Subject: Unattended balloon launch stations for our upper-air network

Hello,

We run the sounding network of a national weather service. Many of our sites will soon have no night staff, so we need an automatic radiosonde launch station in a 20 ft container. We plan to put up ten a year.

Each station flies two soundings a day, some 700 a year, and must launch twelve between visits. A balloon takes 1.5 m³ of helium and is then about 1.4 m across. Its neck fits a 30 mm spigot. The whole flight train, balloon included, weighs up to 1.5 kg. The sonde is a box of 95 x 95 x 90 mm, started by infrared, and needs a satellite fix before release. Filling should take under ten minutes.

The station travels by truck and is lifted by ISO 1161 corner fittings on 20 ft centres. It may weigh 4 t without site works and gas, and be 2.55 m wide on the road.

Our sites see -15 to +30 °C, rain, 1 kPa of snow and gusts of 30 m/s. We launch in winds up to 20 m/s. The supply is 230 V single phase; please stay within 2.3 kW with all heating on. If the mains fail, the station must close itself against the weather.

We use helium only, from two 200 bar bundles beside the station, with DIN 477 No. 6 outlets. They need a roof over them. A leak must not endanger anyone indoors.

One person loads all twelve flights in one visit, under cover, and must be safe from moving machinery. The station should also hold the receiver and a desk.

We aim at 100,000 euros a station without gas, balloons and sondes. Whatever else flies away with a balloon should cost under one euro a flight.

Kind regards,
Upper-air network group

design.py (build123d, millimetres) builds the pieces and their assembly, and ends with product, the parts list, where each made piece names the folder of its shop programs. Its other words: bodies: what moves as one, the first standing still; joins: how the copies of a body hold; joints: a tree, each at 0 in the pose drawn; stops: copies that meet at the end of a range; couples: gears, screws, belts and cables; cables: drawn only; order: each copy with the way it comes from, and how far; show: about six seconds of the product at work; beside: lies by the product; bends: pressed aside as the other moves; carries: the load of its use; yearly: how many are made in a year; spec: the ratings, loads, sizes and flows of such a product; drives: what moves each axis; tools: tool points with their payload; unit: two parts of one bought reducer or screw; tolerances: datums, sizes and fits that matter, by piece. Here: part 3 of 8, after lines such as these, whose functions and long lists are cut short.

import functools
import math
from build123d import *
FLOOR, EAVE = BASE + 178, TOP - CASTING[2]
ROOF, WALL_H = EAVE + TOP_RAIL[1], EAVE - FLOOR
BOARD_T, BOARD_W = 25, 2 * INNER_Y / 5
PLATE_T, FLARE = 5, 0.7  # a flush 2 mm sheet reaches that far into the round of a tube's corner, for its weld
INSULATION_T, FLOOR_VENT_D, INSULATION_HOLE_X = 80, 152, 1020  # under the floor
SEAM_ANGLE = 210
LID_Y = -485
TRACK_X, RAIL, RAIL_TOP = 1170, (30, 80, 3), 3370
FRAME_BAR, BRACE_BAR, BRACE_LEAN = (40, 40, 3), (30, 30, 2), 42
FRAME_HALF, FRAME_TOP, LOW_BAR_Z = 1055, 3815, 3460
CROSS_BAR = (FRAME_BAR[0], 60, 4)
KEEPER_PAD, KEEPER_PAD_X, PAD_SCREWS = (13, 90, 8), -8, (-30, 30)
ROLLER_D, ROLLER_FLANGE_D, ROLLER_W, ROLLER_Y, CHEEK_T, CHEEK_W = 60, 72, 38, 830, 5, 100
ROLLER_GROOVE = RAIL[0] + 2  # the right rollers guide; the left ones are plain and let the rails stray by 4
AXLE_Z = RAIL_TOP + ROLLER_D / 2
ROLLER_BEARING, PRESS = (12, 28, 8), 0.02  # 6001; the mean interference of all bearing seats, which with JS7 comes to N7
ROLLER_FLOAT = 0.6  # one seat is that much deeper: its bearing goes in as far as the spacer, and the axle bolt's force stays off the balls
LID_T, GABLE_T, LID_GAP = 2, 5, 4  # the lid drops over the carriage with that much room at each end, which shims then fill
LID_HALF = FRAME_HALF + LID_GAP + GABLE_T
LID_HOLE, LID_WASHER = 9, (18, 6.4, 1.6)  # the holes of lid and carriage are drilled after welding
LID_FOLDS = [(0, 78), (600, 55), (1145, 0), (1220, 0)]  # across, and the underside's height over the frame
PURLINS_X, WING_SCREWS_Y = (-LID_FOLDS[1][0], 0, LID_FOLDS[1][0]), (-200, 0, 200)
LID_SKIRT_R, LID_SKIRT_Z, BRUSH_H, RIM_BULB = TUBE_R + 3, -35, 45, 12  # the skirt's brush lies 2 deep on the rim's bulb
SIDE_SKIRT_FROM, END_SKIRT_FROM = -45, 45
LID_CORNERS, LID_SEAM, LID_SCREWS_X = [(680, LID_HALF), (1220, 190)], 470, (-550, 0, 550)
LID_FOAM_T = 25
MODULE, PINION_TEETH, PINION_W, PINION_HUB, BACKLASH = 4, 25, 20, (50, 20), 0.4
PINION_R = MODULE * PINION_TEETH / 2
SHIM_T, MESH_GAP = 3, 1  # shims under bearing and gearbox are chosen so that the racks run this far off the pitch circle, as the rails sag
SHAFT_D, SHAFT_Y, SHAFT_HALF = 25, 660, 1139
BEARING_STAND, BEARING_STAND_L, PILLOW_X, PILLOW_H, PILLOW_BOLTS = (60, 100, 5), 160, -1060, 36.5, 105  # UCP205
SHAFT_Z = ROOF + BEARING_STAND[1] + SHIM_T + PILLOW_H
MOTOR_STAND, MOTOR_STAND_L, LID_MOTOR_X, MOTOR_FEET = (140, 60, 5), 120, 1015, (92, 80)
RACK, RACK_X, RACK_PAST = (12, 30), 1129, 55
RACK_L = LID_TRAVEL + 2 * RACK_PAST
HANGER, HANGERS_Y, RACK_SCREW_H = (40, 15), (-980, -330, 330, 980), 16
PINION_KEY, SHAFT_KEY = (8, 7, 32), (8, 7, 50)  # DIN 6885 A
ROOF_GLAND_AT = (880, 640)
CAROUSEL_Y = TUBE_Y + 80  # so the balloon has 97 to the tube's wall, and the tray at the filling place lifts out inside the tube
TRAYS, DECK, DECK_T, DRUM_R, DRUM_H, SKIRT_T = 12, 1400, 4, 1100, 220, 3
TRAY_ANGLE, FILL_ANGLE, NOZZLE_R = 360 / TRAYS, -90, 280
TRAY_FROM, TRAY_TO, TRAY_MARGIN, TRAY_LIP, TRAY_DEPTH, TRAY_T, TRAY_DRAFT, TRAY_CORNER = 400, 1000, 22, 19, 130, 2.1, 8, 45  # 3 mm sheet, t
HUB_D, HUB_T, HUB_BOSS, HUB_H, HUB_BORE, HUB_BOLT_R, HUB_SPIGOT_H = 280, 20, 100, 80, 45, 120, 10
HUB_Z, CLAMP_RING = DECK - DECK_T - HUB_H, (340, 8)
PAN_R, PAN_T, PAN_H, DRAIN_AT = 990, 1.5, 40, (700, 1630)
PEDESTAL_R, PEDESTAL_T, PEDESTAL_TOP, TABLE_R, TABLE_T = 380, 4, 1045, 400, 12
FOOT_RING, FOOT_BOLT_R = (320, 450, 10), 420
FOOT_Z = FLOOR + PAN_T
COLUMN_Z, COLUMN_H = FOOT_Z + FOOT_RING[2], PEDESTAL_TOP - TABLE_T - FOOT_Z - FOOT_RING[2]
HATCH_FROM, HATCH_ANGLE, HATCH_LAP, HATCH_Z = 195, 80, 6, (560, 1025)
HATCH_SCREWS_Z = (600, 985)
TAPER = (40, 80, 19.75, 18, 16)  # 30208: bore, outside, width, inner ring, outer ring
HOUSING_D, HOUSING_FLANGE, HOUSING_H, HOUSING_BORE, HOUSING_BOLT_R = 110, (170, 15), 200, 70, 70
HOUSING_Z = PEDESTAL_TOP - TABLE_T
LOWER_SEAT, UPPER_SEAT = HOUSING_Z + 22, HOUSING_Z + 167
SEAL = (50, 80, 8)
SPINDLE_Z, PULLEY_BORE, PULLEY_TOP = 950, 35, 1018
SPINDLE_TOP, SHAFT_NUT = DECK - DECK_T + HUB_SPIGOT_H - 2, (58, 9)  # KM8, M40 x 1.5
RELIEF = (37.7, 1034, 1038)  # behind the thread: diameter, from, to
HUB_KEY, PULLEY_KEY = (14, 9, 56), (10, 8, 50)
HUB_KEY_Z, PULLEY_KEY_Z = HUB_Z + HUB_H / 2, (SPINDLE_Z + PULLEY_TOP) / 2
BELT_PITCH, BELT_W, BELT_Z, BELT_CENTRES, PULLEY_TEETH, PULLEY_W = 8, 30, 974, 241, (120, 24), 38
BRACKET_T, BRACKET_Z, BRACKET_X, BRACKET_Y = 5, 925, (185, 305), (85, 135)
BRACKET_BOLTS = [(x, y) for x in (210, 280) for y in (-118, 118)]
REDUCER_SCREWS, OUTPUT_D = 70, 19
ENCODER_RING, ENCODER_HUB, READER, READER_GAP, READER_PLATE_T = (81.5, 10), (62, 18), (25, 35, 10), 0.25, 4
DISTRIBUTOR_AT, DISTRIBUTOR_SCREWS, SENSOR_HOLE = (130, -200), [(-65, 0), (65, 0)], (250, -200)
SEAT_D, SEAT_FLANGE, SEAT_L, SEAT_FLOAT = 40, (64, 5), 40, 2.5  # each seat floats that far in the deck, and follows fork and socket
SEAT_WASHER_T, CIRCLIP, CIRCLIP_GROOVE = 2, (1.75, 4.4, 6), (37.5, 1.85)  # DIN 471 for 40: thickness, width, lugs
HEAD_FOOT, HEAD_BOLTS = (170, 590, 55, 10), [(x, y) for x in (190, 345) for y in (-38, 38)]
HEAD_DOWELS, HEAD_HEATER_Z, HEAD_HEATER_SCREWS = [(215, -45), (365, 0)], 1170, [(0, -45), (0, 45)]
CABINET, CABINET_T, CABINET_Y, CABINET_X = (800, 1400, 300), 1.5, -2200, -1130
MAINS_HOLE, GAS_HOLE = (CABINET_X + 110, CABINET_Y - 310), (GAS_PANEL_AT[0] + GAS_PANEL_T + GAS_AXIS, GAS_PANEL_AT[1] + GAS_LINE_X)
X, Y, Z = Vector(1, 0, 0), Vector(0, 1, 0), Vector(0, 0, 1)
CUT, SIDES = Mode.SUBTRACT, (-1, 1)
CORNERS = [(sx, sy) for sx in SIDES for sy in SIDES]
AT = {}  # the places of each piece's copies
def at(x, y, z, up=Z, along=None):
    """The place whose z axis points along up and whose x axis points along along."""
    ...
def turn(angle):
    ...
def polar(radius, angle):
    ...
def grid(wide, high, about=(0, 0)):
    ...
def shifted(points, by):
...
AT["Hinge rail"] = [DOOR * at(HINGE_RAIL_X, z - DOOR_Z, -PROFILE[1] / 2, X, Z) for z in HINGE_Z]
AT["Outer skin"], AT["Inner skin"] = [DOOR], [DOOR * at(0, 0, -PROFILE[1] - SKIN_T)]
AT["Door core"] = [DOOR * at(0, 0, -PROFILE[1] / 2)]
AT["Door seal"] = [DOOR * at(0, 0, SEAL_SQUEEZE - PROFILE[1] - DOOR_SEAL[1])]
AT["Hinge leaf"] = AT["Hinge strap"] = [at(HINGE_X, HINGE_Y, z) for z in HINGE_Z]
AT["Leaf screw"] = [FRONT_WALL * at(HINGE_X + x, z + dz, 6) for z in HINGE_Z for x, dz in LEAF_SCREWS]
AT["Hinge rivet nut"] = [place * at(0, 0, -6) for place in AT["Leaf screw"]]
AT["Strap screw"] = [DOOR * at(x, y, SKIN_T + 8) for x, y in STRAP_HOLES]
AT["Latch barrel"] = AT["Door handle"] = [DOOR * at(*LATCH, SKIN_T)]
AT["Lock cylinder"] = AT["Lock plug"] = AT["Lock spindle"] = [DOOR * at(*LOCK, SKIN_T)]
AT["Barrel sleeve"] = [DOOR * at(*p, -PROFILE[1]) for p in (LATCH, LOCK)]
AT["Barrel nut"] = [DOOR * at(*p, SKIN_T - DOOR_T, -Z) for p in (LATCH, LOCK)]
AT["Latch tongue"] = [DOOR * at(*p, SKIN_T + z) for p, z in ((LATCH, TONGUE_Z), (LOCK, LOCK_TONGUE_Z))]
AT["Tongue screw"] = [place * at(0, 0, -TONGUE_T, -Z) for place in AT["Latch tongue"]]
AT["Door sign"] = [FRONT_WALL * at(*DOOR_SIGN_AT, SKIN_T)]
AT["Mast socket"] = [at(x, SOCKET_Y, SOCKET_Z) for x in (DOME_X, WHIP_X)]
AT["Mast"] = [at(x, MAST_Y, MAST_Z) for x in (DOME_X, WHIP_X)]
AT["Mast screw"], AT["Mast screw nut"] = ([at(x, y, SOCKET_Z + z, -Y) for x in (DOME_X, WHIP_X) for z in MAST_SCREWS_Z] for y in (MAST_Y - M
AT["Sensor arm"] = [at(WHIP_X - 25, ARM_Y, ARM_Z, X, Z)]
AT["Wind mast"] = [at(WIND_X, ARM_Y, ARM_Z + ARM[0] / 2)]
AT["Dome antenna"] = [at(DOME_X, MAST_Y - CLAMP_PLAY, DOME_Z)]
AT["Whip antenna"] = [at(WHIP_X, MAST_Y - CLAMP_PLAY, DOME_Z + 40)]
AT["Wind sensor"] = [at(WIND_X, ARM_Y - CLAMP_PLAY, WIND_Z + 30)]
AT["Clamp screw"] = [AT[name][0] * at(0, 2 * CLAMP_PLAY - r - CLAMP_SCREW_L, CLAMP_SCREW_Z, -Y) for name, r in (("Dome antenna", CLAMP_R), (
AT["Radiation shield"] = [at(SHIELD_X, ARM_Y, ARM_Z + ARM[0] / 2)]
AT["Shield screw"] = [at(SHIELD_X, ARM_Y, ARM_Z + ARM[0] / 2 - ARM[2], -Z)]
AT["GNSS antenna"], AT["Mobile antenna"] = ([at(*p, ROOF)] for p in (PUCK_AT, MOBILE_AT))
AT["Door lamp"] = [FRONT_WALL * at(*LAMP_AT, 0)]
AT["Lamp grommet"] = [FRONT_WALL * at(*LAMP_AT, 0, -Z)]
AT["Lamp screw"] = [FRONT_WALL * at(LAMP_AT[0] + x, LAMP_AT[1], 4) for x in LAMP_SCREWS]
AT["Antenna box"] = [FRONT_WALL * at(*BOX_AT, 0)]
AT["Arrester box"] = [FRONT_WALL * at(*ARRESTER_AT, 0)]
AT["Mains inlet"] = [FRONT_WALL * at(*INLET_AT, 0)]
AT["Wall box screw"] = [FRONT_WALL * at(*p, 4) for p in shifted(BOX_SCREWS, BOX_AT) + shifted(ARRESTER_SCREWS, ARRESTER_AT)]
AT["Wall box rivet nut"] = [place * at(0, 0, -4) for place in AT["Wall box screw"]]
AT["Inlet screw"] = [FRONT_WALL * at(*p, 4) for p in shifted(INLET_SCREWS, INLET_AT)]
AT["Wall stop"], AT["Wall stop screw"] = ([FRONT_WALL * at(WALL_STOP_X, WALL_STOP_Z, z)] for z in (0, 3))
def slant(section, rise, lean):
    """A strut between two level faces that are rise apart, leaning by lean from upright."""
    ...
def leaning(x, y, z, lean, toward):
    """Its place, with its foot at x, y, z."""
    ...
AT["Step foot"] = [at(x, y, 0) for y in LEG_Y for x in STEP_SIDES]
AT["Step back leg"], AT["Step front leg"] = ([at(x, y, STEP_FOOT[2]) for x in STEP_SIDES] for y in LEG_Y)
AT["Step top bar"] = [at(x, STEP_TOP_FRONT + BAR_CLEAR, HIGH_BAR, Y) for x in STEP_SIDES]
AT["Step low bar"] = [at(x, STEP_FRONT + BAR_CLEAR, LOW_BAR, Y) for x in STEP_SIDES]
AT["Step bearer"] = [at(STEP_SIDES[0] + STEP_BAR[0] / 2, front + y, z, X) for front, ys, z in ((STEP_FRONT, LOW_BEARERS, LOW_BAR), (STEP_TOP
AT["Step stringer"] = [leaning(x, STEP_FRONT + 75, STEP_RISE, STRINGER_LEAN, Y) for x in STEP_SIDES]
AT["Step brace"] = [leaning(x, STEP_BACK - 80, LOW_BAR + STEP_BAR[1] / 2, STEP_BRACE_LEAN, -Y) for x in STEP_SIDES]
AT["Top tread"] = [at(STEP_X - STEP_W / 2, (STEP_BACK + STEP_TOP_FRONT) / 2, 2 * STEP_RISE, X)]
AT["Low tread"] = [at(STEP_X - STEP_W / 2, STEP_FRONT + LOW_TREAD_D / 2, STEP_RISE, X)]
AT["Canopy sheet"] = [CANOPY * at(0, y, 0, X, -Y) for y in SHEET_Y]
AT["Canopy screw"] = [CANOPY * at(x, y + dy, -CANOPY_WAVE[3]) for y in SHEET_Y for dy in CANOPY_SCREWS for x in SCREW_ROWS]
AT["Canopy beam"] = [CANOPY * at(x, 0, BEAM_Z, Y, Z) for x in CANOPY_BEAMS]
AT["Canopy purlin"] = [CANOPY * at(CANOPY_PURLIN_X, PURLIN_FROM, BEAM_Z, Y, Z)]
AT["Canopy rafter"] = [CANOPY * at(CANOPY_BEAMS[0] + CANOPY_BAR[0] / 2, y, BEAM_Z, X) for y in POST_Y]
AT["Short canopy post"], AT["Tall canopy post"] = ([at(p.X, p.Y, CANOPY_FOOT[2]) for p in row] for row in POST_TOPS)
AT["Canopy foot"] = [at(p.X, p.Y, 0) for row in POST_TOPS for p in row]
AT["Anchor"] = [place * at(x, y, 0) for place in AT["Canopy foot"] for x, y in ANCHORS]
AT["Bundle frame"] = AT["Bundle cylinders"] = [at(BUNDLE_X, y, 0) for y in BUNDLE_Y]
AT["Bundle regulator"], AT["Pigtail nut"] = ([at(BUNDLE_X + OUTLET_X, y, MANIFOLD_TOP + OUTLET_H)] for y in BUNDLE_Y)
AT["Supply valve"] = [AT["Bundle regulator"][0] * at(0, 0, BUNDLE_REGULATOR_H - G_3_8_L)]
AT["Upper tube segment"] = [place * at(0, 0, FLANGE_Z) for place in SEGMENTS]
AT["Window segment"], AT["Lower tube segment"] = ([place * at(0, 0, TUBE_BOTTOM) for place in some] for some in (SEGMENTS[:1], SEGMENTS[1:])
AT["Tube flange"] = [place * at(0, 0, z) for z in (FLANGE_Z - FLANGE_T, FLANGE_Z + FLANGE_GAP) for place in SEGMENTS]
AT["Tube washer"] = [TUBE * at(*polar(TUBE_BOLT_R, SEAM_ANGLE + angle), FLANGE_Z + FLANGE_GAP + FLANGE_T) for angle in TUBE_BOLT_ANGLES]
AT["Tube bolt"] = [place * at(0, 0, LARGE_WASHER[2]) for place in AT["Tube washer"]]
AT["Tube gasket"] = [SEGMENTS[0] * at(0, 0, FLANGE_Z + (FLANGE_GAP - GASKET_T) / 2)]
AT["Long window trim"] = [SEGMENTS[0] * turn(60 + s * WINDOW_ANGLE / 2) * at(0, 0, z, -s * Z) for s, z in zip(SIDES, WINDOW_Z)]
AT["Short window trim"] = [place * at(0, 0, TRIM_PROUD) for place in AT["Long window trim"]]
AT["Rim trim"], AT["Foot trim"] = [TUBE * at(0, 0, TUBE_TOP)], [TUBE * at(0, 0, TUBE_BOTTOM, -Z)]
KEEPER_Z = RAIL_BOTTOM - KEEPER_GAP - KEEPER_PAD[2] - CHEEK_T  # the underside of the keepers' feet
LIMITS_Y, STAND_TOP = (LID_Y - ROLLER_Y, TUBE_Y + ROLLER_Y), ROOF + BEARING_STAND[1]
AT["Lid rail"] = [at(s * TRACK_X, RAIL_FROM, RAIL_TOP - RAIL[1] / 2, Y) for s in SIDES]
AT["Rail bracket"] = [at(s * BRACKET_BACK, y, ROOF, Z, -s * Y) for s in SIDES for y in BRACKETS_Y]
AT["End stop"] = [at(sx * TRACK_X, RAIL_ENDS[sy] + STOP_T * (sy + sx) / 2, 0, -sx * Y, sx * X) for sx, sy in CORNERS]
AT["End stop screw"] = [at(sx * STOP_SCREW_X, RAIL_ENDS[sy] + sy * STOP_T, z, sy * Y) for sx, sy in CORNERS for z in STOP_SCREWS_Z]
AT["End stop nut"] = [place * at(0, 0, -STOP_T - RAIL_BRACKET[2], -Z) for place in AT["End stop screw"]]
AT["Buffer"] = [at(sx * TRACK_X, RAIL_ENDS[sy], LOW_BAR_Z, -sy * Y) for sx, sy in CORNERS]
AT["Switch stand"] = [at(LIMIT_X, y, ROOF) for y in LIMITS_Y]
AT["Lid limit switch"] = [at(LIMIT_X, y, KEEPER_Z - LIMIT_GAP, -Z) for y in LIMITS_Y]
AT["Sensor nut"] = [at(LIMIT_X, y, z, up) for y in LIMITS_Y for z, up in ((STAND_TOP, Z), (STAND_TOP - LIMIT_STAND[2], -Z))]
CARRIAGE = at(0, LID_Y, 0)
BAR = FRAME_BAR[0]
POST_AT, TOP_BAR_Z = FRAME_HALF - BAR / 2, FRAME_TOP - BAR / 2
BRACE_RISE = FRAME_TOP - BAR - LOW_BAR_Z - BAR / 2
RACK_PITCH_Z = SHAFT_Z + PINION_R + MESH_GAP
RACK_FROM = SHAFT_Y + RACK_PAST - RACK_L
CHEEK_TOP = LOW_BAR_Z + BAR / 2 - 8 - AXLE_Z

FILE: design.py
def make_carriage_cross_bar():
    """Between the side frames; +x is outward, +y up."""
    return box_tube(CROSS_BAR, 2 * TRACK_X - BAR, rivet_nuts=[(6, [(BAR / 2, (CROSS_BAR[1] - BAR) / 2, TRACK_X - BAR / 2 + x) for x in LID_SCREWS_X], -X)])


def make_carriage_post():
    return box_tube(FRAME_BAR, BRACE_RISE + 1.5 * BAR, (0, 45))


def make_carriage_low_bar():
    return box_tube(FRAME_BAR, 2 * POST_AT - BAR)


def make_carriage_brace():
    return slant(BRACE_BAR, BRACE_RISE, BRACE_LEAN)


def make_roller_cheek():
    """About the axle."""
    return prism(rectangle(-CHEEK_W / 2, CHEEK_W / 2, -22, CHEEK_TOP, 10), CHEEK_T, [(12.5, [(0, 0)])])


def make_keeper_cheek():
    """Its foot hooks under the rail against wind uplift. x runs outward from the rail's middle, y up from the axle."""
    x, y = -(BAR + CHEEK_T) / 2, KEEPER_Z + CHEEK_T / 2 - AXLE_Z
    with BuildPart() as cheek:
        extrude(Plane.XY.offset(-CHEEK_W / 2) * folded([(x, CHEEK_TOP), (x, y), (-1, y)], CHEEK_T, 5), amount=CHEEK_W, dir=Z)
        holes(12.5, BAR, [(0, 0, 0)], -X)
        with Locations(*[at(KEEPER_PAD_X, KEEPER_Z - AXLE_Z, z, -Y) for z in PAD_SCREWS]):
            CounterSinkHole(2.25, 4.48, CHEEK_T, 90)
    return cheek.part


def make_keeper_pad():
    """The lid slides on it when the wind lifts it."""
    return plate(*KEEPER_PAD, 2, [(4, [(0, y) for y in PAD_SCREWS])])


def roller_profile(outside):
    """What stands over the tread is its flanges."""
    rim, half = outside / 2, ROLLER_W / 2
    seat, shoulder = (ROLLER_BEARING[1] - PRESS) / 2, half - ROLLER_BEARING[2]
    flange = [(ROLLER_D / 2, ROLLER_GROOVE / 2), (rim, ROLLER_GROOVE / 2)] if outside > ROLLER_D else []
    side = lambda z: [*flange, (rim, half - 0.5), (rim - 0.5, half), (seat + 0.5, half), (seat, half - 0.5), (seat, z), (seat - 2, z)]
    return [*side(shoulder), *[(r, -z) for r, z in side(shoulder - ROLLER_FLOAT)[::-1]]]


def make_flanged_roller():
    return turned(roller_profile(ROLLER_FLANGE_D))


def make_plain_roller():
    return turned(roller_profile(ROLLER_D))


def make_ball_inner_ring():
    return ring(17.1, ROLLER_BEARING[0], ROLLER_BEARING[2])


def make_ball_outer_ring():
    _, outside, wide = ROLLER_BEARING
    return turned([(8.6, 0.3), (12, 0.3), (12, 0), (outside / 2, 0), (outside / 2, wide), (12, wide), (12, wide - 0.3), (8.6, wide - 0.3)])


def spacer_profile():
    long = ROLLER_W - 2 * ROLLER_BEARING[2]
    return [(6.25, 0), (8, 0), (8, long), (6.25, long)]


def make_bearing_spacer():
    return turned(spacer_profile())


RACK_TOOTH_PITCH = math.pi * MODULE
RACK_GAPS = [RACK_L - RACK_PAST - k * RACK_TOOTH_PITCH for k in range(-4, round((RACK_L - RACK_PAST) / RACK_TOOTH_PITCH) - 1)]  # a gap stands over the pinion
RACK_SCREWS = [(LID_Y + y - RACK_FROM, -RACK_SCREW_H, -RACK[0] / 2) for y in HANGERS_Y]


def make_rack():
    """Along x, teeth toward +y, the pitch line on y = 0."""
    half = RACK_TOOTH_PITCH / 4 + BACKLASH / 4
    mouth, root = half + MODULE * tan(20), half - 1.25 * MODULE * tan(20)
    teeth = [p for x in RACK_GAPS for p in ((x + mouth, MODULE), (x + root, -1.25 * MODULE), (x - root, -1.25 * MODULE), (x - mouth, MODULE))]
    return prism(Plane.XY.offset(-RACK[0] / 2) * polygon([(0, MODULE - RACK[1]), (RACK_L, MODULE - RACK[1]), (RACK_L, MODULE), *teeth, (0, MODULE)]), RACK[0], [(6.6, RACK_SCREWS)])


HANGER_Z = RACK_PITCH_Z + RACK_SCREW_H / 2


def make_rack_hanger():
    return prism(rectangle(-HANGER[0] / 2, HANGER[0] / 2, 0, LOW_BAR_Z + BAR / 2 - 8 - HANGER_Z), HANGER[1], [(6, [(0, RACK_SCREW_H / 2)])])


def lid_height(x):
    """Of the lid's underside over the frame."""
    (x0, z0), (x1, z1) = LID_FOLDS[:2] if abs(x) <= LID_FOLDS[1][0] else LID_FOLDS[1:3]
    return z0 + (z1 - z0) * (abs(x) - x0) / (x1 - x0)


def lid_panel(y0, y1, screws=()):
    """The strip of the lid's skin between y0 and y1."""
    line = [*[(-x, z + LID_T / 2) for x, z in LID_FOLDS[:0:-1]], *[(x, z + LID_T / 2) for x, z in LID_FOLDS]]
    half = [*[(x, -y) for x, y in LID_CORNERS], *LID_CORNERS[::-1]]
    with BuildPart() as panel:
        extrude(Plane.XZ.offset(-y0) * folded(line, LID_T, 20), amount=y1 - y0, dir=Y)
        extrude(polygon([*half, *[(-x, y) for x, y in half[::-1]]]), amount=100, both=True, mode=Mode.INTERSECT)
        holes(LID_HOLE, LID_T, screws)
    return panel.part


def make_lid_middle_panel():
    """Its tips are screwed to the side bars."""
    return lid_panel(-LID_SEAM, LID_SEAM, [(s * TRACK_X, y) for s in SIDES for y in WING_SCREWS_Y])


def make_lid_end_panel():
    return lid_panel(LID_SEAM, LID_HALF)

def make_lid_gable():
    end = LID_CORNERS[0][0]
    top = [(x, lid_height(x) - 0.05) for x in (end, LID_FOLDS[1][0], 0, -LID_FOLDS[1][0], -end)]
    return prism(polygon([(-end, 4 - BAR), (end, 4 - BAR), *top]), GABLE_T, [(LID_HOLE, [(x, -BAR / 2) for x in LID_SCREWS_X])])


PURLIN_H = lid_height(PURLINS_X[2] + GABLE_T / 2) - 0.02  # the outer purlins stand on the cross bars


def make_lid_purlin():
    return plate(2 * (FRAME_HALF + LID_GAP), PURLIN_H, GABLE_T)


def make_lid_skirt(start):
    """A quarter of the ring that shuts the gap over the rim and stiffens the wings. It begins at that angle on the lid, and is notched over the purlins."""
    near, far = LID_SKIRT_R - 10, LID_SKIRT_R + 10
    over = [*[(x, lid_height(x) - 0.05) for x in (-far, *PURLINS_X, far)], (far, 200), (-far, 200)]
    with BuildPart() as skirt:
        revolve(Plane.XZ * rectangle(LID_SKIRT_R - LID_T, LID_SKIRT_R, LID_SKIRT_Z, 100), Axis.Z, 90)
        extrude(Plane.XZ.rotated((0, 0, -start)) * polygon(over), amount=far, both=True, mode=CUT)
        for x in PURLINS_X:
            angle = math.degrees(math.acos(x / (LID_SKIRT_R - LID_T / 2))) - start
            if 0 < angle < 90:
                revolve(Plane.XZ.rotated((0, 0, angle - 0.3)) * rectangle(near, far, lid_height(x) - PURLIN_H - 1.5, 100), Axis.Z, 0.6, mode=CUT)
    return skirt.part


def make_lid_foam(x0, x1):
    """Under one facet, inside the skirt, against heat loss and dripping."""
    top = [(x, lid_height(x) - 0.02) for x in (x0, x1)]
    with BuildPart() as foam:
        extrude(Plane.XZ * polygon([*top, *[(x, z - LID_FOAM_T) for x, z in top[::-1]]]), amount=LID_SKIRT_R, both=True)
        Cylinder(LID_SKIRT_R - 10, 300, mode=Mode.INTERSECT)
    return foam.part


def make_lid_brush():
    """Its holder is pushed over the skirt's lower edge at z = 0 and bonded; the bristles are drawn solid."""
    near, far = LID_SKIRT_R - LID_T, LID_SKIRT_R
    return turned([(near, 0), (near, 10), (near - 2, 10), (near - 2, -5), (near, -5), (near, -BRUSH_H), (far, -BRUSH_H), (far, -5), (far + 2, -5), (far + 2, 10), (far, 10), (far, 0)])


ROLLERS = [CARRIAGE * at(sx * TRACK_X, sy * ROLLER_Y, AXLE_Z, sx * X, sx * Y) for sx, sy in CORNERS]  # z outward along the axle, y up
AT["Carriage side bar"] = [CARRIAGE * at(s * TRACK_X, -POST_AT, TOP_BAR_Z, Y, Z) for s in SIDES]
AT["Carriage cross bar"] = [CARRIAGE * at(s * (BAR / 2 - TRACK_X), s * POST_AT, FRAME_TOP - CROSS_BAR[1] / 2, s * X, s * Y) for s in SIDES]
AT["Carriage post"] = [CARRIAGE * at(sx * TRACK_X, sy * POST_AT, LOW_BAR_Z - BAR / 2, Z, sy * Y) for sx, sy in CORNERS]
AT["Carriage low bar"] = [CARRIAGE * at(s * TRACK_X, BAR / 2 - POST_AT, LOW_BAR_Z, Y) for s in SIDES]
AT["Carriage brace"] = [CARRIAGE * leaning(sx * TRACK_X, sy * (POST_AT - 50 - BRACE_RISE * tan(BRACE_LEAN)), LOW_BAR_Z + BAR / 2, BRACE_LEAN, sy * Y) for sx, sy in CORNERS]
AT["Roller cheek"] = [place * at(0, 0, BAR / 2) for place in ROLLERS]
AT["Keeper cheek"] = [place * at(0, 0, 0, -X, Z) for place in ROLLERS]
AT["Keeper pad"] = [place * at(KEEPER_PAD_X, KEEPER_Z + CHEEK_T - AXLE_Z, 0, Y) for place in AT["Keeper cheek"]]
AT["Pad screw"] = [place * at(0, y, -CHEEK_T, -Z) for place in AT["Keeper pad"] for y in PAD_SCREWS]
AT["Plain roller"], AT["Flanged roller"] = ROLLERS[:2], ROLLERS[2:]
AT["Roller inner ring"] = AT["Roller outer ring"] = [place * at(0, 0, s * (ROLLER_W / 2 - ROLLER_BEARING[2]), s * Z) for place in ROLLERS for s in SIDES]
AT["Bearing spacer"] = [place * at(0, 0, ROLLER_BEARING[2] - ROLLER_W / 2) for place in ROLLERS]
AT["Axle shim"] = [place * at(0, 0, s * ROLLER_W / 2, s * Z) for place in ROLLERS for s in SIDES]
AT["Axle bolt"] = [place * at(0, 0, BAR / 2 + CHEEK_T) for place in ROLLERS]
AT["Axle nut"] = [place * at(0, 0, -BAR / 2 - CHEEK_T, -Z) for place in ROLLERS]
AT["Rack"] = [at(s * RACK_X, RACK_FROM, RACK_PITCH_Z, -X, Y) for s in SIDES]
AT["Rack hanger"] = [CARRIAGE * at(s * (RACK_X + RACK[0] / 2), y, HANGER_Z, s * X, s * Y) for s in SIDES for y in HANGERS_Y]
AT["Rack screw"] = [CARRIAGE * at(s * (RACK_X - RACK[0] / 2), y, RACK_PITCH_Z + RACK_SCREW_H, -s * X) for s in SIDES for y in HANGERS_Y]
AT["Lid middle panel"] = [CARRIAGE * at(0, 0, FRAME_TOP)]
AT["Lid end panel"] = [CARRIAGE * at(0, 0, FRAME_TOP, Z, s * X) for s in SIDES]
AT["Lid gable"] = [CARRIAGE * at(0, s * (FRAME_HALF + LID_GAP), FRAME_TOP, s * Y, -s * X) for s in SIDES]
AT["Lid purlin"] = [CARRIAGE * at(x - GABLE_T / 2, 0, FRAME_TOP + lid_height(abs(x) + GABLE_T / 2) - 0.02 - PURLIN_H / 2, X) for x in PURLINS_X]
AT["Lid screw"] = [CARRIAGE * at(x, s * (LID_HALF + LID_WASHER[2]), TOP_BAR_Z, s * Y) for s in SIDES for x in LID_SCREWS_X]
AT["Wing screw"] = [CARRIAGE * at(s * TRACK_X, y, FRAME_TOP + LID_T + LID_WASHER[2]) for s in SIDES for y in WING_SCREWS_Y]
AT["Lid washer"] = [place * at(0, 0, -LID_WASHER[2]) for place in AT["Lid screw"] + AT["Wing screw"]]
AT["Lid shim"] = [place * at(0, 0, -LID_WASHER[2] - GABLE_T - LID_GAP) for place in AT["Lid screw"]]
AT["Lid rivet nut"] = AT["Lid shim"] + [place * at(0, 0, -LID_WASHER[2] - LID_T) for place in AT["Wing screw"]]
AT["Lid side skirt"], AT["Lid end skirt"] = ([CARRIAGE * at(0, 0, FRAME_TOP, Z, s * X) * turn(start) for s in SIDES] for start in (SIDE_SKIRT_FROM, END_SKIRT_FROM))
AT["Lid brush"] = [CARRIAGE * at(0, 0, FRAME_TOP + LID_SKIRT_Z)]
AT["Ridge foam"] = AT["Wing foam"] = AT["Lid end panel"]


# ================================================================ Gearmotors
# The output turns about z; the worm lies along x at y = centres, with the motor toward -x.

CAROUSEL_MOTOR = dict(centres=40, body=110, length=172, flange=80, box=95, brake=0, side=-1)  # IEC 56 B14
LID_MOTOR = dict(centres=50, body=122, length=190, flange=90, box=104, brake=36, side=1)  # IEC 63 B14
WORM_R, WHEEL_W, MOTOR_X = 11, 24, -70


def motor_plane(centres, x):
    return Plane((x, centres, 0), x_dir=Y, z_dir=-X)


def make_motor(centres, body, length, flange, box, brake, side):
    with BuildPart() as motor:
        pins(flange, 30, [(MOTOR_X, centres, 0)], -X)
        with BuildSketch(motor_plane(centres, MOTOR_X - 30)):
            Circle(0.44 * body)
            with PolarLocations(0.45 * body, 24):
                Rectangle(0.1 * body, 2.5)
        extrude(amount=length - 30 - 0.4 * body)
        block(MOTOR_X - 110, MOTOR_X - 36, centres - 37, centres + 37, side * 0.4 * body, side * box)  # terminal box
        holes(11.2, length, [(MOTOR_X, centres, 0)], -X)
    return motor.part


def make_motor_cowl(centres, body, length, brake, **_):
    start = MOTOR_X - length + 0.4 * body
    with BuildPart() as cowl:
        pins(body, 0.4 * body + brake, [(start, centres, 0)], -X)
        holes(0.8 * body, 0.4 * body + brake - 2, [(start, centres, 0)], -X)
        holes(12, 4, [(MOTOR_X - length - brake, centres + y, z) for y, z in (polar(30, 45 * k) for k in range(8))], X)  # air inlet
        if brake:
            holes(20, 4, [(MOTOR_X - length - brake, centres, 0)], X)  # for a key in the shaft's end
            holes(14, body, [(start - brake / 2, centres, 0)], -Y)  # for the brake's lever
    return cowl.part


def make_motor_brake(centres, body, length, brake, **_):
    """Its lever lifts it by hand; the lever's small swing is left off."""
    start = MOTOR_X - length + 0.4 * body
    with BuildPart() as coil:
        pins(87, brake, [(start, centres, 0)], -X)
        pins(8, 100, [(start - brake / 2, centres, 0)], -Y)
        pins(18, 25, [(start - brake / 2, centres - 90, 0)], -Y)
        holes(11.2, length + brake, [(MOTOR_X, centres, 0)], -X)
    return coil.part


def make_rotor(centres, body, length, brake, **_):
    """Motor shaft with its worm and fan. A braked one ends in a hexagon socket, by which a cordless driver moves the lid without power."""
    fan = MOTOR_X - length - brake + 10
    with BuildPart() as rotor:
        pins(11, 45 - fan, [(fan, centres, 0)], X)
        pins(2 * WORM_R, 60, [(-30, centres, 0)], X)
        with BuildSketch(motor_plane(centres, fan + 16)):
            Circle(12)
            with PolarLocations(24, 7):
                Rectangle(30, 3)
        extrude(amount=16)
        if brake:
            with BuildSketch(motor_plane(centres, fan)):
                RegularPolygon(3, 6, major_radius=False)
            extrude(amount=-12, mode=CUT)
    return rotor.part


def reducer_room(centres, flange, shaft_d, **_):
    """The motor's flange, and the room for wheel and worm."""
    pins(44, 20, [(MOTOR_X, centres, 0)], X)
    pins(flange, 8, [(MOTOR_X, centres, 0)], X)
    holes(2 * (centres - WORM_R) + 2, WHEEL_W + 0.2, [(0, 0, -WHEEL_W / 2 - 0.1)])
    holes(2 * WORM_R + 2, 60.2, [(-30.1, centres, 0)], X)
    holes(11.1, 46 - MOTOR_X, [(MOTOR_X, centres, 0)], X)
    holes(shaft_d + 0.1, 100, [(0, 0, -40)])


LID_FOOT = SHAFT_Z - ROOF - MOTOR_STAND[1] - SHIM_T
HOLLOW_D, HOLLOW_HALF = 40, 42


def make_lid_reducer():
    with BuildPart() as housing:
        extrude(rectangle(-58, 58, -58, LID_FOOT - 5, 14), amount=36, both=True)
        block(-60, 60, LID_FOOT - 10, LID_FOOT, -58, 58)
        holes(9, 10, [(x, LID_FOOT - 10, z) for z, x in grid(*MOTOR_FEET)], Y)
        reducer_room(shaft_d=HOLLOW_D, **LID_MOTOR)
    return housing.part


def make_lid_worm_wheel():
    """On a hollow shaft."""
    with BuildPart() as wheel:
        pins(2 * (LID_MOTOR["centres"] - WORM_R - 0.5), WHEEL_W, [(0, 0, -WHEEL_W / 2)])
        pins(HOLLOW_D, 2 * HOLLOW_HALF, [(0, 0, -HOLLOW_HALF)])
        holes(SHAFT_D, 2 * HOLLOW_HALF, [(0, 0, -HOLLOW_HALF)])
        block(-SHAFT_KEY[0] / 2, SHAFT_KEY[0] / 2, -hub_keyway(SHAFT_KEY, SHAFT_D), 0, -HOLLOW_HALF, HOLLOW_HALF, CUT)
    return wheel.part


# ================================================================ Lid drive

PINION_L = PINION_W + PINION_HUB[1]
SHAFT_KEYS = [(PINION_KEY, PINION_L / 2), (SHAFT_KEY, SHAFT_HALF + LID_MOTOR_X), (PINION_KEY, 2 * SHAFT_HALF - PINION_L / 2)]


def make_cross_shaft():
    with BuildPart() as shaft:
        pins(SHAFT_D, 2 * SHAFT_HALF, [(0, 0)])
        for key, z in SHAFT_KEYS:
            keyway(key, SHAFT_D, z)
    return shaft.part


def pinion_blank():
    tip, hub, bore = PINION_R + MODULE, PINION_HUB[0] / 2, SHAFT_D / 2 + 0.01
    return [(bore + 0.5, 0), (tip, 0), (tip, PINION_W), (hub, PINION_W), (hub, PINION_L - 1), (hub - 1, PINION_L), (bore + 0.5, PINION_L), (bore, PINION_L - 0.5), (bore, 0.5)]


def make_pinion():
    """A tooth and the keyway lie on +x."""
    base, root = PINION_R * math.cos(math.radians(20)), PINION_R - 1.25 * MODULE
    involute = lambda r: math.degrees(math.sqrt((r / base) ** 2 - 1) - math.acos(base / r))
    half = lambda r: 90 / PINION_TEETH - math.degrees(BACKLASH / 4 / PINION_R) + involute(PINION_R) - involute(r)
    hob_tip = 0.3 * MODULE  # half its width; its corner cuts the root's fillet
    radii = [base + (PINION_R + MODULE + 0.5 - base) * k / 5 for k in range(6)]
    with BuildPart() as pinion:
        revolve(Plane.XZ * polygon(pinion_blank()), Axis.Z)
        with BuildSketch():
            with BuildLine():
                flanks = [[polar(r, s * (180 / PINION_TEETH - half(r))) for r in radii] for s in SIDES]
                for flank in flanks:
                    Spline(*flank)
                fillets = [[polar(math.hypot(root, u), s * math.degrees(math.atan(u / root) + (hob_tip - u) / PINION_R)) for u in (0, MODULE, 2 * MODULE)] for s in SIDES]
                for fillet_points, flank in zip(fillets, flanks):
                    Spline(*fillet_points, flank[0])
                Line(fillets[0][0], fillets[1][0])
                Line(flanks[0][-1], flanks[1][-1])
            make_face()
        gap = extrude(amount=PINION_W, dir=Z, mode=Mode.PRIVATE)
        with PolarLocations(0, PINION_TEETH, 180 / PINION_TEETH):
            add(gap, mode=CUT)
        block(0, hub_keyway(PINION_KEY, SHAFT_D), -PINION_KEY[0] / 2, PINION_KEY[0] / 2, 0, PINION_L, CUT)
        holes(6, PINION_HUB[0], [(0, 0, PINION_L - PINION_HUB[1] / 2)], X)
    return pinion.part


def make_pillow_block():
    """UCP205; the shaft lies along z, the foot toward +y."""
    with BuildPart() as housing:
        pins(69, 27, [(0, 0, -13.5)])
        block(-34, 34, 0, PILLOW_H, -13.5, 13.5)
        block(-70, 70, PILLOW_H - 15, PILLOW_H, -19, 19)
        holes(33.8, 40, [(0, 0, -20)])
        holes(40, 10, [(0, 0, -5)])
        holes(13, 15, [(s * PILLOW_BOLTS / 2, PILLOW_H - 15, 0) for s in SIDES], Y)
    return housing.part


GRUB_Z = 16.5


def make_pillow_ring():
    with BuildPart() as inner:
        revolve(Plane.XZ * polygon([(SHAFT_D / 2, -14.3), (16.85, -14.3), (16.85, -4.9), (19.9, -4.9), (19.9, 4.9), (16.85, 4.9), (16.85, 19.8), (SHAFT_D / 2, 19.8)]), Axis.Z)
        holes(5, SHAFT_D, [(0, 0, GRUB_Z)], -Y)
    return inner.part


def make_bearing_stand():
    return box_tube(BEARING_STAND, BEARING_STAND_L, drilled=[(11, BEARING_STAND[2], [(0, BEARING_STAND[1] / 2, (BEARING_STAND_L + s * PILLOW_BOLTS) / 2) for s in SIDES], -Y)])


def make_motor_stand():
    return box_tube(MOTOR_STAND, MOTOR_STAND_L, drilled=[(9, MOTOR_STAND[2], [(x, MOTOR_STAND[1] / 2, MOTOR_STAND_L / 2 + z) for x, z in grid(*MOTOR_FEET)], -Y)])


def make_bearing_shim():
    return plate(38, 140, SHIM_T, 4, [(11, [(0, s * PILLOW_BOLTS / 2) for s in SIDES])])


def make_gearbox_shim():
    return plate(116, MOTOR_STAND_L, SHIM_T, 4, [(9, grid(*MOTOR_FEET))])


SHAFT = at(-SHAFT_HALF, SHAFT_Y, SHAFT_Z, X, Z)
LID_GEARMOTOR = at(LID_MOTOR_X, SHAFT_Y, SHAFT_Z, -X, Y)
AT["Cross shaft"] = [SHAFT]
AT["Pinion key"], AT["Shaft key"] = ([SHAFT * at(SHAFT_D / 2 - key_depth(key), 0, z, X) for key, z in keys] for keys in (SHAFT_KEYS[::2], SHAFT_KEYS[1:2]))
AT["Pinion"] = [at(s * SHAFT_HALF, SHAFT_Y, SHAFT_Z, -s * X, Z) for s in SIDES]
AT["Pinion set screw"] = [place * at(hub_keyway(PINION_KEY, SHAFT_D) - 0.3 + 8, 0, PINION_L - PINION_HUB[1] / 2, X) for place in AT["Pinion"]]
AT["Pillow block"] = AT["Pillow block ring"] = [at(PILLOW_X, SHAFT_Y, SHAFT_Z, -X, Y)]
AT["Grub screw"] = [at(PILLOW_X - GRUB_Z, SHAFT_Y, SHAFT_Z + SHAFT_D / 2 + 5)]
AT["Pillow block washer"], AT["Pillow block bolt"] = ([at(PILLOW_X, SHAFT_Y + s * PILLOW_BOLTS / 2, SHAFT_Z - PILLOW_H + z) for s in SIDES] for z in (15, 17))
AT["Pillow block nut"] = [at(PILLOW_X, SHAFT_Y + s * PILLOW_BOLTS / 2, STAND_TOP - BEARING_STAND[2], -Z) for s in SIDES]
AT["Bearing shim"], AT["Gearbox shim"] = [at(PILLOW_X, SHAFT_Y, STAND_TOP)], [at(LID_MOTOR_X, SHAFT_Y, ROOF + MOTOR_STAND[1])]
AT["Bearing stand"] = [at(PILLOW_X, SHAFT_Y + BEARING_STAND_L / 2, ROOF + BEARING_STAND[1] / 2, -Y)]
AT["Motor stand"] = [at(LID_MOTOR_X, SHAFT_Y + MOTOR_STAND_L / 2, ROOF + MOTOR_STAND[1] / 2, -Y)]
for name in ("Lid motor", "Lid motor cowl", "Lid brake", "Lid rotor", "Lid reducer", "Lid worm wheel"):
    AT[name] = [LID_GEARMOTOR]
AT["Lid reducer screw"] = [AT["Gearbox shim"][0] * at(x, y, SHIM_T + 10) for x, y in grid(*MOTOR_FEET)]
AT["Lid reducer nut"] = [AT["Gearbox shim"][0] * at(x, y, -MOTOR_STAND[2], -Z) for x, y in grid(*MOTOR_FEET)]
AT["Roof gland"] = [at(*ROOF_GLAND_AT, ROOF)]
AT["Floor gland"] = [at(*MAINS_HOLE, FLOOR + CABINET_T)]
AT["Gland nut"] = [at(*ROOF_GLAND_AT, ROOF - PLATE_T, -Z), at(*MAINS_HOLE, FLOOR - BOARD_T, -Z)]


# ================================================================ Pedestal

HEAD, DRIVE = CAROUSEL * turn(FILL_ANGLE), CAROUSEL * turn(-FILL_ANGLE)  # x points to the filling place, and to the drive
HOUSING_BOLTS = [polar(HOUSING_BOLT_R, 30 + 60 * k) for k in range(6)]
HATCH_SCREWS = [(angle, z) for angle in (HATCH_FROM - HATCH_LAP / 2, HATCH_FROM + HATCH_ANGLE + HATCH_LAP / 2) for z in HATCH_SCREWS_Z]


def make_drip_pan():
    return prism(Circle(PAN_R), PAN_T, [(11, [(x, y - CAROUSEL_Y) for x, y in PEDESTAL_BOLTS]), (31, [(DRAIN_AT[0], DRAIN_AT[1] - CAROUSEL_Y)])])


def make_pan_rim():
    return arc_of(PAN_R - PAN_T, PAN_R, PAN_H, 120)


def make_drain():
    return turned([(12, PAN_T + 1), (21, PAN_T + 1), (21, PAN_T), (15, PAN_T), (15, -BOARD_T - INSULATION_T - 10), (12, -BOARD_T - INSULATION_T - 10)])


def make_foot_ring():
    return prism(Circle(FOOT_RING[1]), FOOT_RING[2], [(2 * FOOT_RING[0], [(0, 0)]), (11, [(x, y - CAROUSEL_Y) for x, y in PEDESTAL_BOLTS])])


def make_pedestal_shell():
    with BuildPart() as shell:
        revolve(Plane.XZ * rectangle(PEDESTAL_R - PEDESTAL_T, PEDESTAL_R, 0, COLUMN_H), Axis.Z, 360 - HATCH_ANGLE)
        radial_holes(4, PEDESTAL_R, [(angle - HATCH_FROM - HATCH_ANGLE, z - COLUMN_Z) for angle, z in HATCH_SCREWS])
    return shell.part

def make_pedestal_cover():
    """The cables go in under it."""
    with BuildPart() as cover:
        revolve(Plane.XZ * rectangle(PEDESTAL_R, PEDESTAL_R + 1.5, 0, HATCH_Z[1] - HATCH_Z[0]), Axis.Z, HATCH_ANGLE + 2 * HATCH_LAP)
        radial_holes(4.5, PEDESTAL_R, [(angle - HATCH_FROM + HATCH_LAP, z - HATCH_Z[0]) for angle, z in HATCH_SCREWS])
    return cover.part


def make_pedestal_top():
    """x points to the filling place."""
    with BuildPart() as top:
        pins(2 * TABLE_R, TABLE_T, [(0, 0)])
        holes(HOUSING_D + 0.6, TABLE_T, [(0, 0)])
        extrude(rectangle(NOZZLE_R - 45, NOZZLE_R + 35, -30, 150, 12), amount=TABLE_T, mode=CUT)  # hoses and cables
        holes(10, TABLE_T, HOUSING_BOLTS)
        holes(8, TABLE_T, HEAD_BOLTS + [(-x, y) for x, y in BRACKET_BOLTS])
        holes(6, TABLE_T, HEAD_DOWELS)
        holes(5, TABLE_T, shifted(DISTRIBUTOR_SCREWS, DISTRIBUTOR_AT))
        holes(24, TABLE_T, [SENSOR_HOLE])
    return top.part


AT["Drip pan"] = [CAROUSEL * at(0, 0, FLOOR)]
AT["Pan rim"] = [CAROUSEL * turn(SEAM_ANGLE + 120 * k) * at(0, 0, FOOT_Z) for k in range(3)]
AT["Drain"] = [at(*DRAIN_AT, FLOOR)]
AT["Foot ring"] = [CAROUSEL * at(0, 0, FOOT_Z)]
AT["Pedestal shell"] = [CAROUSEL * at(0, 0, COLUMN_Z) * turn(HATCH_FROM + HATCH_ANGLE)]
AT["Pedestal cover"] = [CAROUSEL * at(0, 0, HATCH_Z[0]) * turn(HATCH_FROM - HATCH_LAP)]
AT["Cover screw"] = [CAROUSEL * turn(angle) * at(PEDESTAL_R + 1.5, 0, z, X) for angle, z in HATCH_SCREWS]
AT["Pedestal top"] = [HEAD * at(0, 0, HOUSING_Z)]
AT["Pedestal bolt"] = [at(x, y, COLUMN_Z) for x, y in PEDESTAL_BOLTS]
AT["Pedestal washer"] = [at(x, y, FLOOR - BOARD_T, -Z) for x, y in PEDESTAL_BOLTS]
AT["Pedestal nut"] = [at(x, y, FLOOR - BOARD_T - 2.5, -Z) for x, y in PEDESTAL_BOLTS]


# ================================================================ Spindle and its drive

SHOULDER_Z, NUT_Z = UPPER_SEAT + TAPER[2], LOWER_SEAT - TAPER[2]
PITCH_R = [teeth * BELT_PITCH / math.tau for teeth in PULLEY_TEETH]
TOOTH_R = [r - 0.7 for r in PITCH_R]
PULLEY_Z = (BELT_Z - PULLEY_W / 2, BELT_Z + PULLEY_W / 2)
REDUCER_HALF = 55
WHEEL_Z = BRACKET_Z - REDUCER_HALF
SMALL_HUB_Z = BRACKET_Z + 13
HOUSING_TOP, READER_X = HOUSING_Z + HOUSING_H, ENCODER_RING[0] / 2 + READER_GAP
READER_SCREWS, READER_PLATE_SCREWS = [(READER_X + 17, s * 14) for s in SIDES], [polar((HOUSING_D + TAPER[1]) / 4, s * 35) for s in SIDES]
ENCODER_SCREWS_Z, ENCODER_SCREW_WAYS = (ENCODER_RING[1] + ENCODER_HUB[1]) / 2, (X, Y)


def housing_profile():
    outside, flange, seat, bore = HOUSING_D / 2, HOUSING_FLANGE[0] / 2, (TAPER[1] - PRESS) / 2, HOUSING_BORE / 2
    under, over, low, high = TABLE_T, TABLE_T + HOUSING_FLANGE[1], LOWER_SEAT - HOUSING_Z, UPPER_SEAT - HOUSING_Z
    return [(seat + 1, 0), (outside - 1, 0), (outside, 1), (outside, under), (flange, under), (flange, over), (outside, over), (outside, HOUSING_H - 1), (outside - 1, HOUSING_H),
            (seat + 1, HOUSING_H), (seat, HOUSING_H - 1), (seat, high), (bore, high), (bore, low), (seat, low), (seat, 1)]


def make_bearing_housing():
    with BuildPart() as housing:
        revolve(Plane.XZ * polygon(housing_profile()), Axis.Z)
        holes(11, HOUSING_H, [(-y, x) for x, y in HOUSING_BOLTS])
        holes(4, 8, [(x, y, HOUSING_H) for x, y in READER_PLATE_SCREWS], -Z)
    return housing.part


def spindle_profile():
    """z is the height over the slab: pulley seat, thread and bearing seats, seal land, hub seat."""
    low, thread, seat, land, high = PULLEY_BORE / 2 - 0.01, TAPER[0] / 2, (TAPER[0] + PRESS) / 2, SEAL[0] / 2, HUB_BORE / 2 - 0.01
    return [(0, SPINDLE_Z), (low - 1, SPINDLE_Z), (low, SPINDLE_Z + 1), (low, PULLEY_TOP), (thread - 1, PULLEY_TOP), (thread, PULLEY_TOP + 1),
            (thread, RELIEF[1]), (RELIEF[0] / 2, RELIEF[1]), (RELIEF[0] / 2, RELIEF[2]), (thread, RELIEF[2]), (seat, RELIEF[2] + 2), (seat, SHOULDER_Z), (land - 0.5, SHOULDER_Z), (land, SHOULDER_Z + 2),
            (land, HUB_Z - 1), (land - 0.5, HUB_Z), (high, HUB_Z), (high, SPINDLE_TOP - 1), (high - 1, SPINDLE_TOP), (0, SPINDLE_TOP)]


def make_spindle():
    with BuildPart() as spindle:
        revolve(Plane.XZ * polygon(spindle_profile()), Axis.Z)
        keyway(HUB_KEY, HUB_BORE, HUB_KEY_Z)
        keyway(PULLEY_KEY, PULLEY_BORE, PULLEY_KEY_Z)
        holes(12, 26, [(0, 0, SPINDLE_Z)])
        holes(12, 26, [(0, 0, SPINDLE_TOP)], -Z)
    return spindle.part


def make_taper_outer_ring():
    """Its back lies on z = 0."""
    return turned([(32.4, 0), (TAPER[1] / 2 - 1, 0), (TAPER[1] / 2, 1), (TAPER[1] / 2, TAPER[4]), (36.3, TAPER[4])])


def make_taper_inner_ring():
    """With its rollers, drawn as their envelope."""
    bore, top = TAPER[0] / 2, TAPER[2]
    return turned([(bore, top - TAPER[3]), (25, top - TAPER[3]), (32.85, 2), (36.02, 15), (28.5, 17), (28.5, top), (bore + 1.5, top), (bore, top - 1.5)])


def make_lip_seal():
    bore, outside = SEAL[0] / 2, SEAL[1] / 2
    return turned([(bore, 0), (outside, 0), (outside, SEAL[2]), (outside - 2.5, SEAL[2]), (outside - 2.5, 2), (bore + 4, 2), (bore + 4, 6), (bore, 6)])


def make_shaft_nut():
    with BuildPart() as nut:
        pins(SHAFT_NUT[0], SHAFT_NUT[1], [(0, 0)])
        holes(TAPER[0], SHAFT_NUT[1], [(0, 0)])
        with PolarLocations(SHAFT_NUT[0] / 2, 4):
            Box(5, 6, 3 * SHAFT_NUT[1], mode=CUT)
    return nut.part


def make_end_washer():
    return ring(56, 13, 5)


def pulley_teeth(which, z):
    with BuildSketch(Plane.XY.offset(z)) as teeth:
        Circle(TOOTH_R[which])
        with PolarLocations(TOOTH_R[which] - 0.8, PULLEY_TEETH[which]):
            Circle(2.6, mode=CUT)
    return teeth.sketch


def make_large_pulley():
    with BuildPart() as pulley:
        extrude(pulley_teeth(0, PULLEY_Z[0]), amount=PULLEY_W)
        holes(2 * TOOTH_R[0] - 30, PULLEY_W - 14, [(0, 0, PULLEY_Z[0])])
        pins(70, PULLEY_TOP - SPINDLE_Z + 1, [(0, 0, SPINDLE_Z - 1)])
        holes(PULLEY_BORE, 100, [(0, 0, SPINDLE_Z - 1)])
        block(0, hub_keyway(PULLEY_KEY, PULLEY_BORE), -PULLEY_KEY[0] / 2, PULLEY_KEY[0] / 2, SPINDLE_Z - 1, PULLEY_TOP, CUT)
    return pulley.part


def make_small_pulley():
    with BuildPart() as pulley:
        extrude(pulley_teeth(1, PULLEY_Z[0]), amount=PULLEY_W)
        pins(66, 2, [(0, 0, PULLEY_Z[0] - 2), (0, 0, PULLEY_Z[1])])
        pins(44, PULLEY_Z[0] - SMALL_HUB_Z, [(0, 0, SMALL_HUB_Z)])
        holes(OUTPUT_D, 100, [(0, 0, SMALL_HUB_Z)])
        block(0, OUTPUT_D / 2 + 2.8, -3, 3, SMALL_HUB_Z, PULLEY_TOP, CUT)
        holes(6, 30, [(0, 0, SMALL_HUB_Z + 8)], X)
    return pulley.part


def make_timing_belt():
    """Its teeth are left off."""
    lean = math.degrees(math.acos((TOOTH_R[0] - TOOTH_R[1]) / BELT_CENTRES))
    with BuildPart() as belt:
        for grow, mode in ((2.3, Mode.ADD), (0.02, CUT)):
            (x0, y0), (x1, y1) = (polar(r + grow, lean) for r in TOOTH_R)
            with BuildSketch(Plane.XY.offset(BELT_Z)):
                with BuildLine():
                    ThreePointArc((x0, y0), (-TOOTH_R[0] - grow, 0), (x0, -y0))
                    Line((x0, -y0), (BELT_CENTRES + x1, -y1))
                    ThreePointArc((BELT_CENTRES + x1, -y1), (BELT_CENTRES + TOOTH_R[1] + grow, 0), (BELT_CENTRES + x1, y1))
                    Line((BELT_CENTRES + x1, y1), (x0, y0))
                make_face()
            extrude(amount=BELT_W / 2, both=True, mode=mode)
    return belt.part


def make_encoder_ring():
    """On the spindle itself, so that belt, slip clutch and backlash lie inside the control loop."""
    with BuildPart() as wheel:
        pins(*ENCODER_RING, [(0, 0)])
        pins(*ENCODER_HUB, [(0, 0)])
        holes(SEAL[0] + 0.02, ENCODER_HUB[1], [(0, 0)])
        for way in ENCODER_SCREW_WAYS:
            holes(4, ENCODER_HUB[0], [(0, 0, ENCODER_SCREWS_Z)], way)
    return wheel.part


def make_encoder_reader():
    return prism(rectangle(READER_X, READER_X + READER[0], -READER[1] / 2, READER[1] / 2, 1), READER[2], [(3.4, READER_SCREWS)])


def make_reader_plate():
    """The play of its screws sets the reader's gap, against a feeler gauge."""
    with BuildPart() as holder:
        extrude(rectangle(25, READER_X + READER[0], -36, 36, 4), amount=READER_PLATE_T)
        holes(2 * READER_X, READER_PLATE_T, [(0, 0)])
        holes(4.5, READER_PLATE_T, READER_PLATE_SCREWS)
        holes(3, READER_PLATE_T, READER_SCREWS)
    return holder.part


def make_drive_bracket():
    """It hangs under the pedestal's top; slots set the belt's tension."""
    low, high, (leg, edge) = BRACKET_Z + BRACKET_T / 2, HOUSING_Z - BRACKET_T / 2, BRACKET_Y
    with BuildPart() as bracket:
        extrude(Plane.YZ.offset(BRACKET_X[0]) * folded([(-edge, high), (-leg, high), (-leg, low), (leg, low), (leg, high), (edge, high)], BRACKET_T, 5), amount=BRACKET_X[1] - BRACKET_X[0], dir=X)
        holes(30, BRACKET_T, [(BELT_CENTRES, 0, BRACKET_Z)])
        holes(6.6, BRACKET_T, [(x, y, BRACKET_Z) for x, y in grid(REDUCER_SCREWS, REDUCER_SCREWS, (BELT_CENTRES, 0))])
        with BuildSketch(Plane.XY.offset(HOUSING_Z)):
            with Locations(*BRACKET_BOLTS):
                SlotOverall(21, 9)
        extrude(amount=-BRACKET_T, mode=CUT)
    return bracket.part


def make_carousel_reducer():
    with BuildPart() as housing:
        extrude(rectangle(-55, 55, -50, 68, 12), amount=REDUCER_HALF, both=True)
        holes(6, 14, [(x, y, REDUCER_HALF) for x, y in grid(REDUCER_SCREWS, REDUCER_SCREWS)], -Z)
        reducer_room(shaft_d=25, **CAROUSEL_MOTOR)
    return housing.part


def make_carousel_worm_wheel():
    """With its output shaft and key; the reducer's first stage is left off."""
    hub, top = SMALL_HUB_Z - WHEEL_Z, PULLEY_Z[1] - WHEEL_Z
    with BuildPart() as wheel:
        pins(2 * (CAROUSEL_MOTOR["centres"] - WORM_R - 0.5), WHEEL_W, [(0, 0, -WHEEL_W / 2)])
        pins(25, hub + 38, [(0, 0, -38)])
        pins(OUTPUT_D, top, [(0, 0)])
        block(0, OUTPUT_D / 2 + 2.5, -3, 3, hub + 2, hub + 42)
    return wheel.part


ENCODER = HEAD * turn(-90)  # x points to the reader
AT["Bearing housing"] = [ENCODER * at(0, 0, HOUSING_Z)]
AT["Housing screw"] = [HEAD * at(x, y, PEDESTAL_TOP + HOUSING_FLANGE[1]) for x, y in HOUSING_BOLTS]
AT["Spindle"] = AT["Large pulley"] = AT["Timing belt"] = AT["Drive bracket"] = [DRIVE]
AT["Taper outer ring"] = AT["Taper inner ring"] = [CAROUSEL * at(0, 0, LOWER_SEAT, -Z), CAROUSEL * at(0, 0, UPPER_SEAT)]
AT["Lip seal"] = [CAROUSEL * at(0, 0, HOUSING_Z + HOUSING_H - 1, -Z)]
AT["Shaft nut"] = [CAROUSEL * at(0, 0, NUT_Z, -Z)]
AT["Hub key"] = [DRIVE * at(HUB_BORE / 2 - key_depth(HUB_KEY), 0, HUB_KEY_Z, X)]
AT["Pulley key"] = [DRIVE * at(PULLEY_BORE / 2 - key_depth(PULLEY_KEY), 0, PULLEY_KEY_Z, X)]
AT["End washer"] = [CAROUSEL * at(0, 0, SPINDLE_Z - 1, -Z), CAROUSEL * at(0, 0, HUB_Z + HUB_H + HUB_SPIGOT_H)]
AT["End bolt with thread lock"] = [place * at(0, 0, 5) for place in AT["End washer"]]
AT["Reader plate"] = [ENCODER * at(0, 0, HOUSING_TOP)]
AT["Encoder ring"] = AT["Encoder reader"] = [ENCODER * at(0, 0, HOUSING_TOP + READER_PLATE_T)]
AT["Reader plate screw"] = [AT["Encoder reader"][0] * at(x, y, 0) for x, y in READER_PLATE_SCREWS]
AT["Reader screw"] = [AT["Encoder reader"][0] * at(x, y, READER[2]) for x, y in READER_SCREWS]
AT["Encoder set screw"] = [AT["Encoder ring"][0] * at(*(way * ENCODER_HUB[0] / 2 + Z * ENCODER_SCREWS_Z), way) for way in ENCODER_SCREW_WAYS]
AT["Sensor distributor"] = [HEAD * at(*DISTRIBUTOR_AT, PEDESTAL_TOP)]
AT["Distributor screw"] = [HEAD * at(*p, PEDESTAL_TOP + 4) for p in shifted(DISTRIBUTOR_SCREWS, DISTRIBUTOR_AT)]
AT["Small pulley"] = [DRIVE * at(BELT_CENTRES, 0, 0)]
AT["Pulley set screw"] = [DRIVE * at(BELT_CENTRES + OUTPUT_D / 2 + 2.5 + 8, 0, SMALL_HUB_Z + 8, X)]
for name in ("Carousel motor", "Carousel motor cowl", "Carousel rotor", "Carousel reducer", "Carousel worm wheel"):
    AT[name] = [DRIVE * at(BELT_CENTRES, 0, WHEEL_Z)]
AT["Carousel reducer screw"] = [DRIVE * at(x, y, BRACKET_Z + BRACKET_T) for x, y in grid(REDUCER_SCREWS, REDUCER_SCREWS, (BELT_CENTRES, 0))]
AT["Drive bracket washer"], AT["Drive bracket bolt"] = ([DRIVE * at(x, y, HOUSING_Z - BRACKET_T - z, -Z) for x, y in BRACKET_BOLTS] for z in (0, 1.6))


# ================================================================ Carousel: four welded quadrants on a turned hub

PER_QUADRANT = TRAYS // 4
TRAY_ANGLES = [(k + 0.5) * TRAY_ANGLE for k in range(PER_QUADRANT)]
QUADRANTS = [HEAD * turn(90 * k - TRAY_ANGLE / 2) for k in range(4)]

BAYS = [HEAD * turn(TRAY_ANGLE * k) for k in range(TRAYS)]
DECK_R = DRUM_R - SKIRT_T
TRAY_TOP, NOZZLE_Z = DECK + TRAY_T, DECK + SEAT_FLANGE[1]
TRAY_FLOOR = TRAY_TOP - TRAY_DEPTH
CIRCLIP_Z = -DECK_T - 0.3 - SEAT_WASHER_T - CIRCLIP[0]  # from the deck's top; the washer hangs clear of the deck
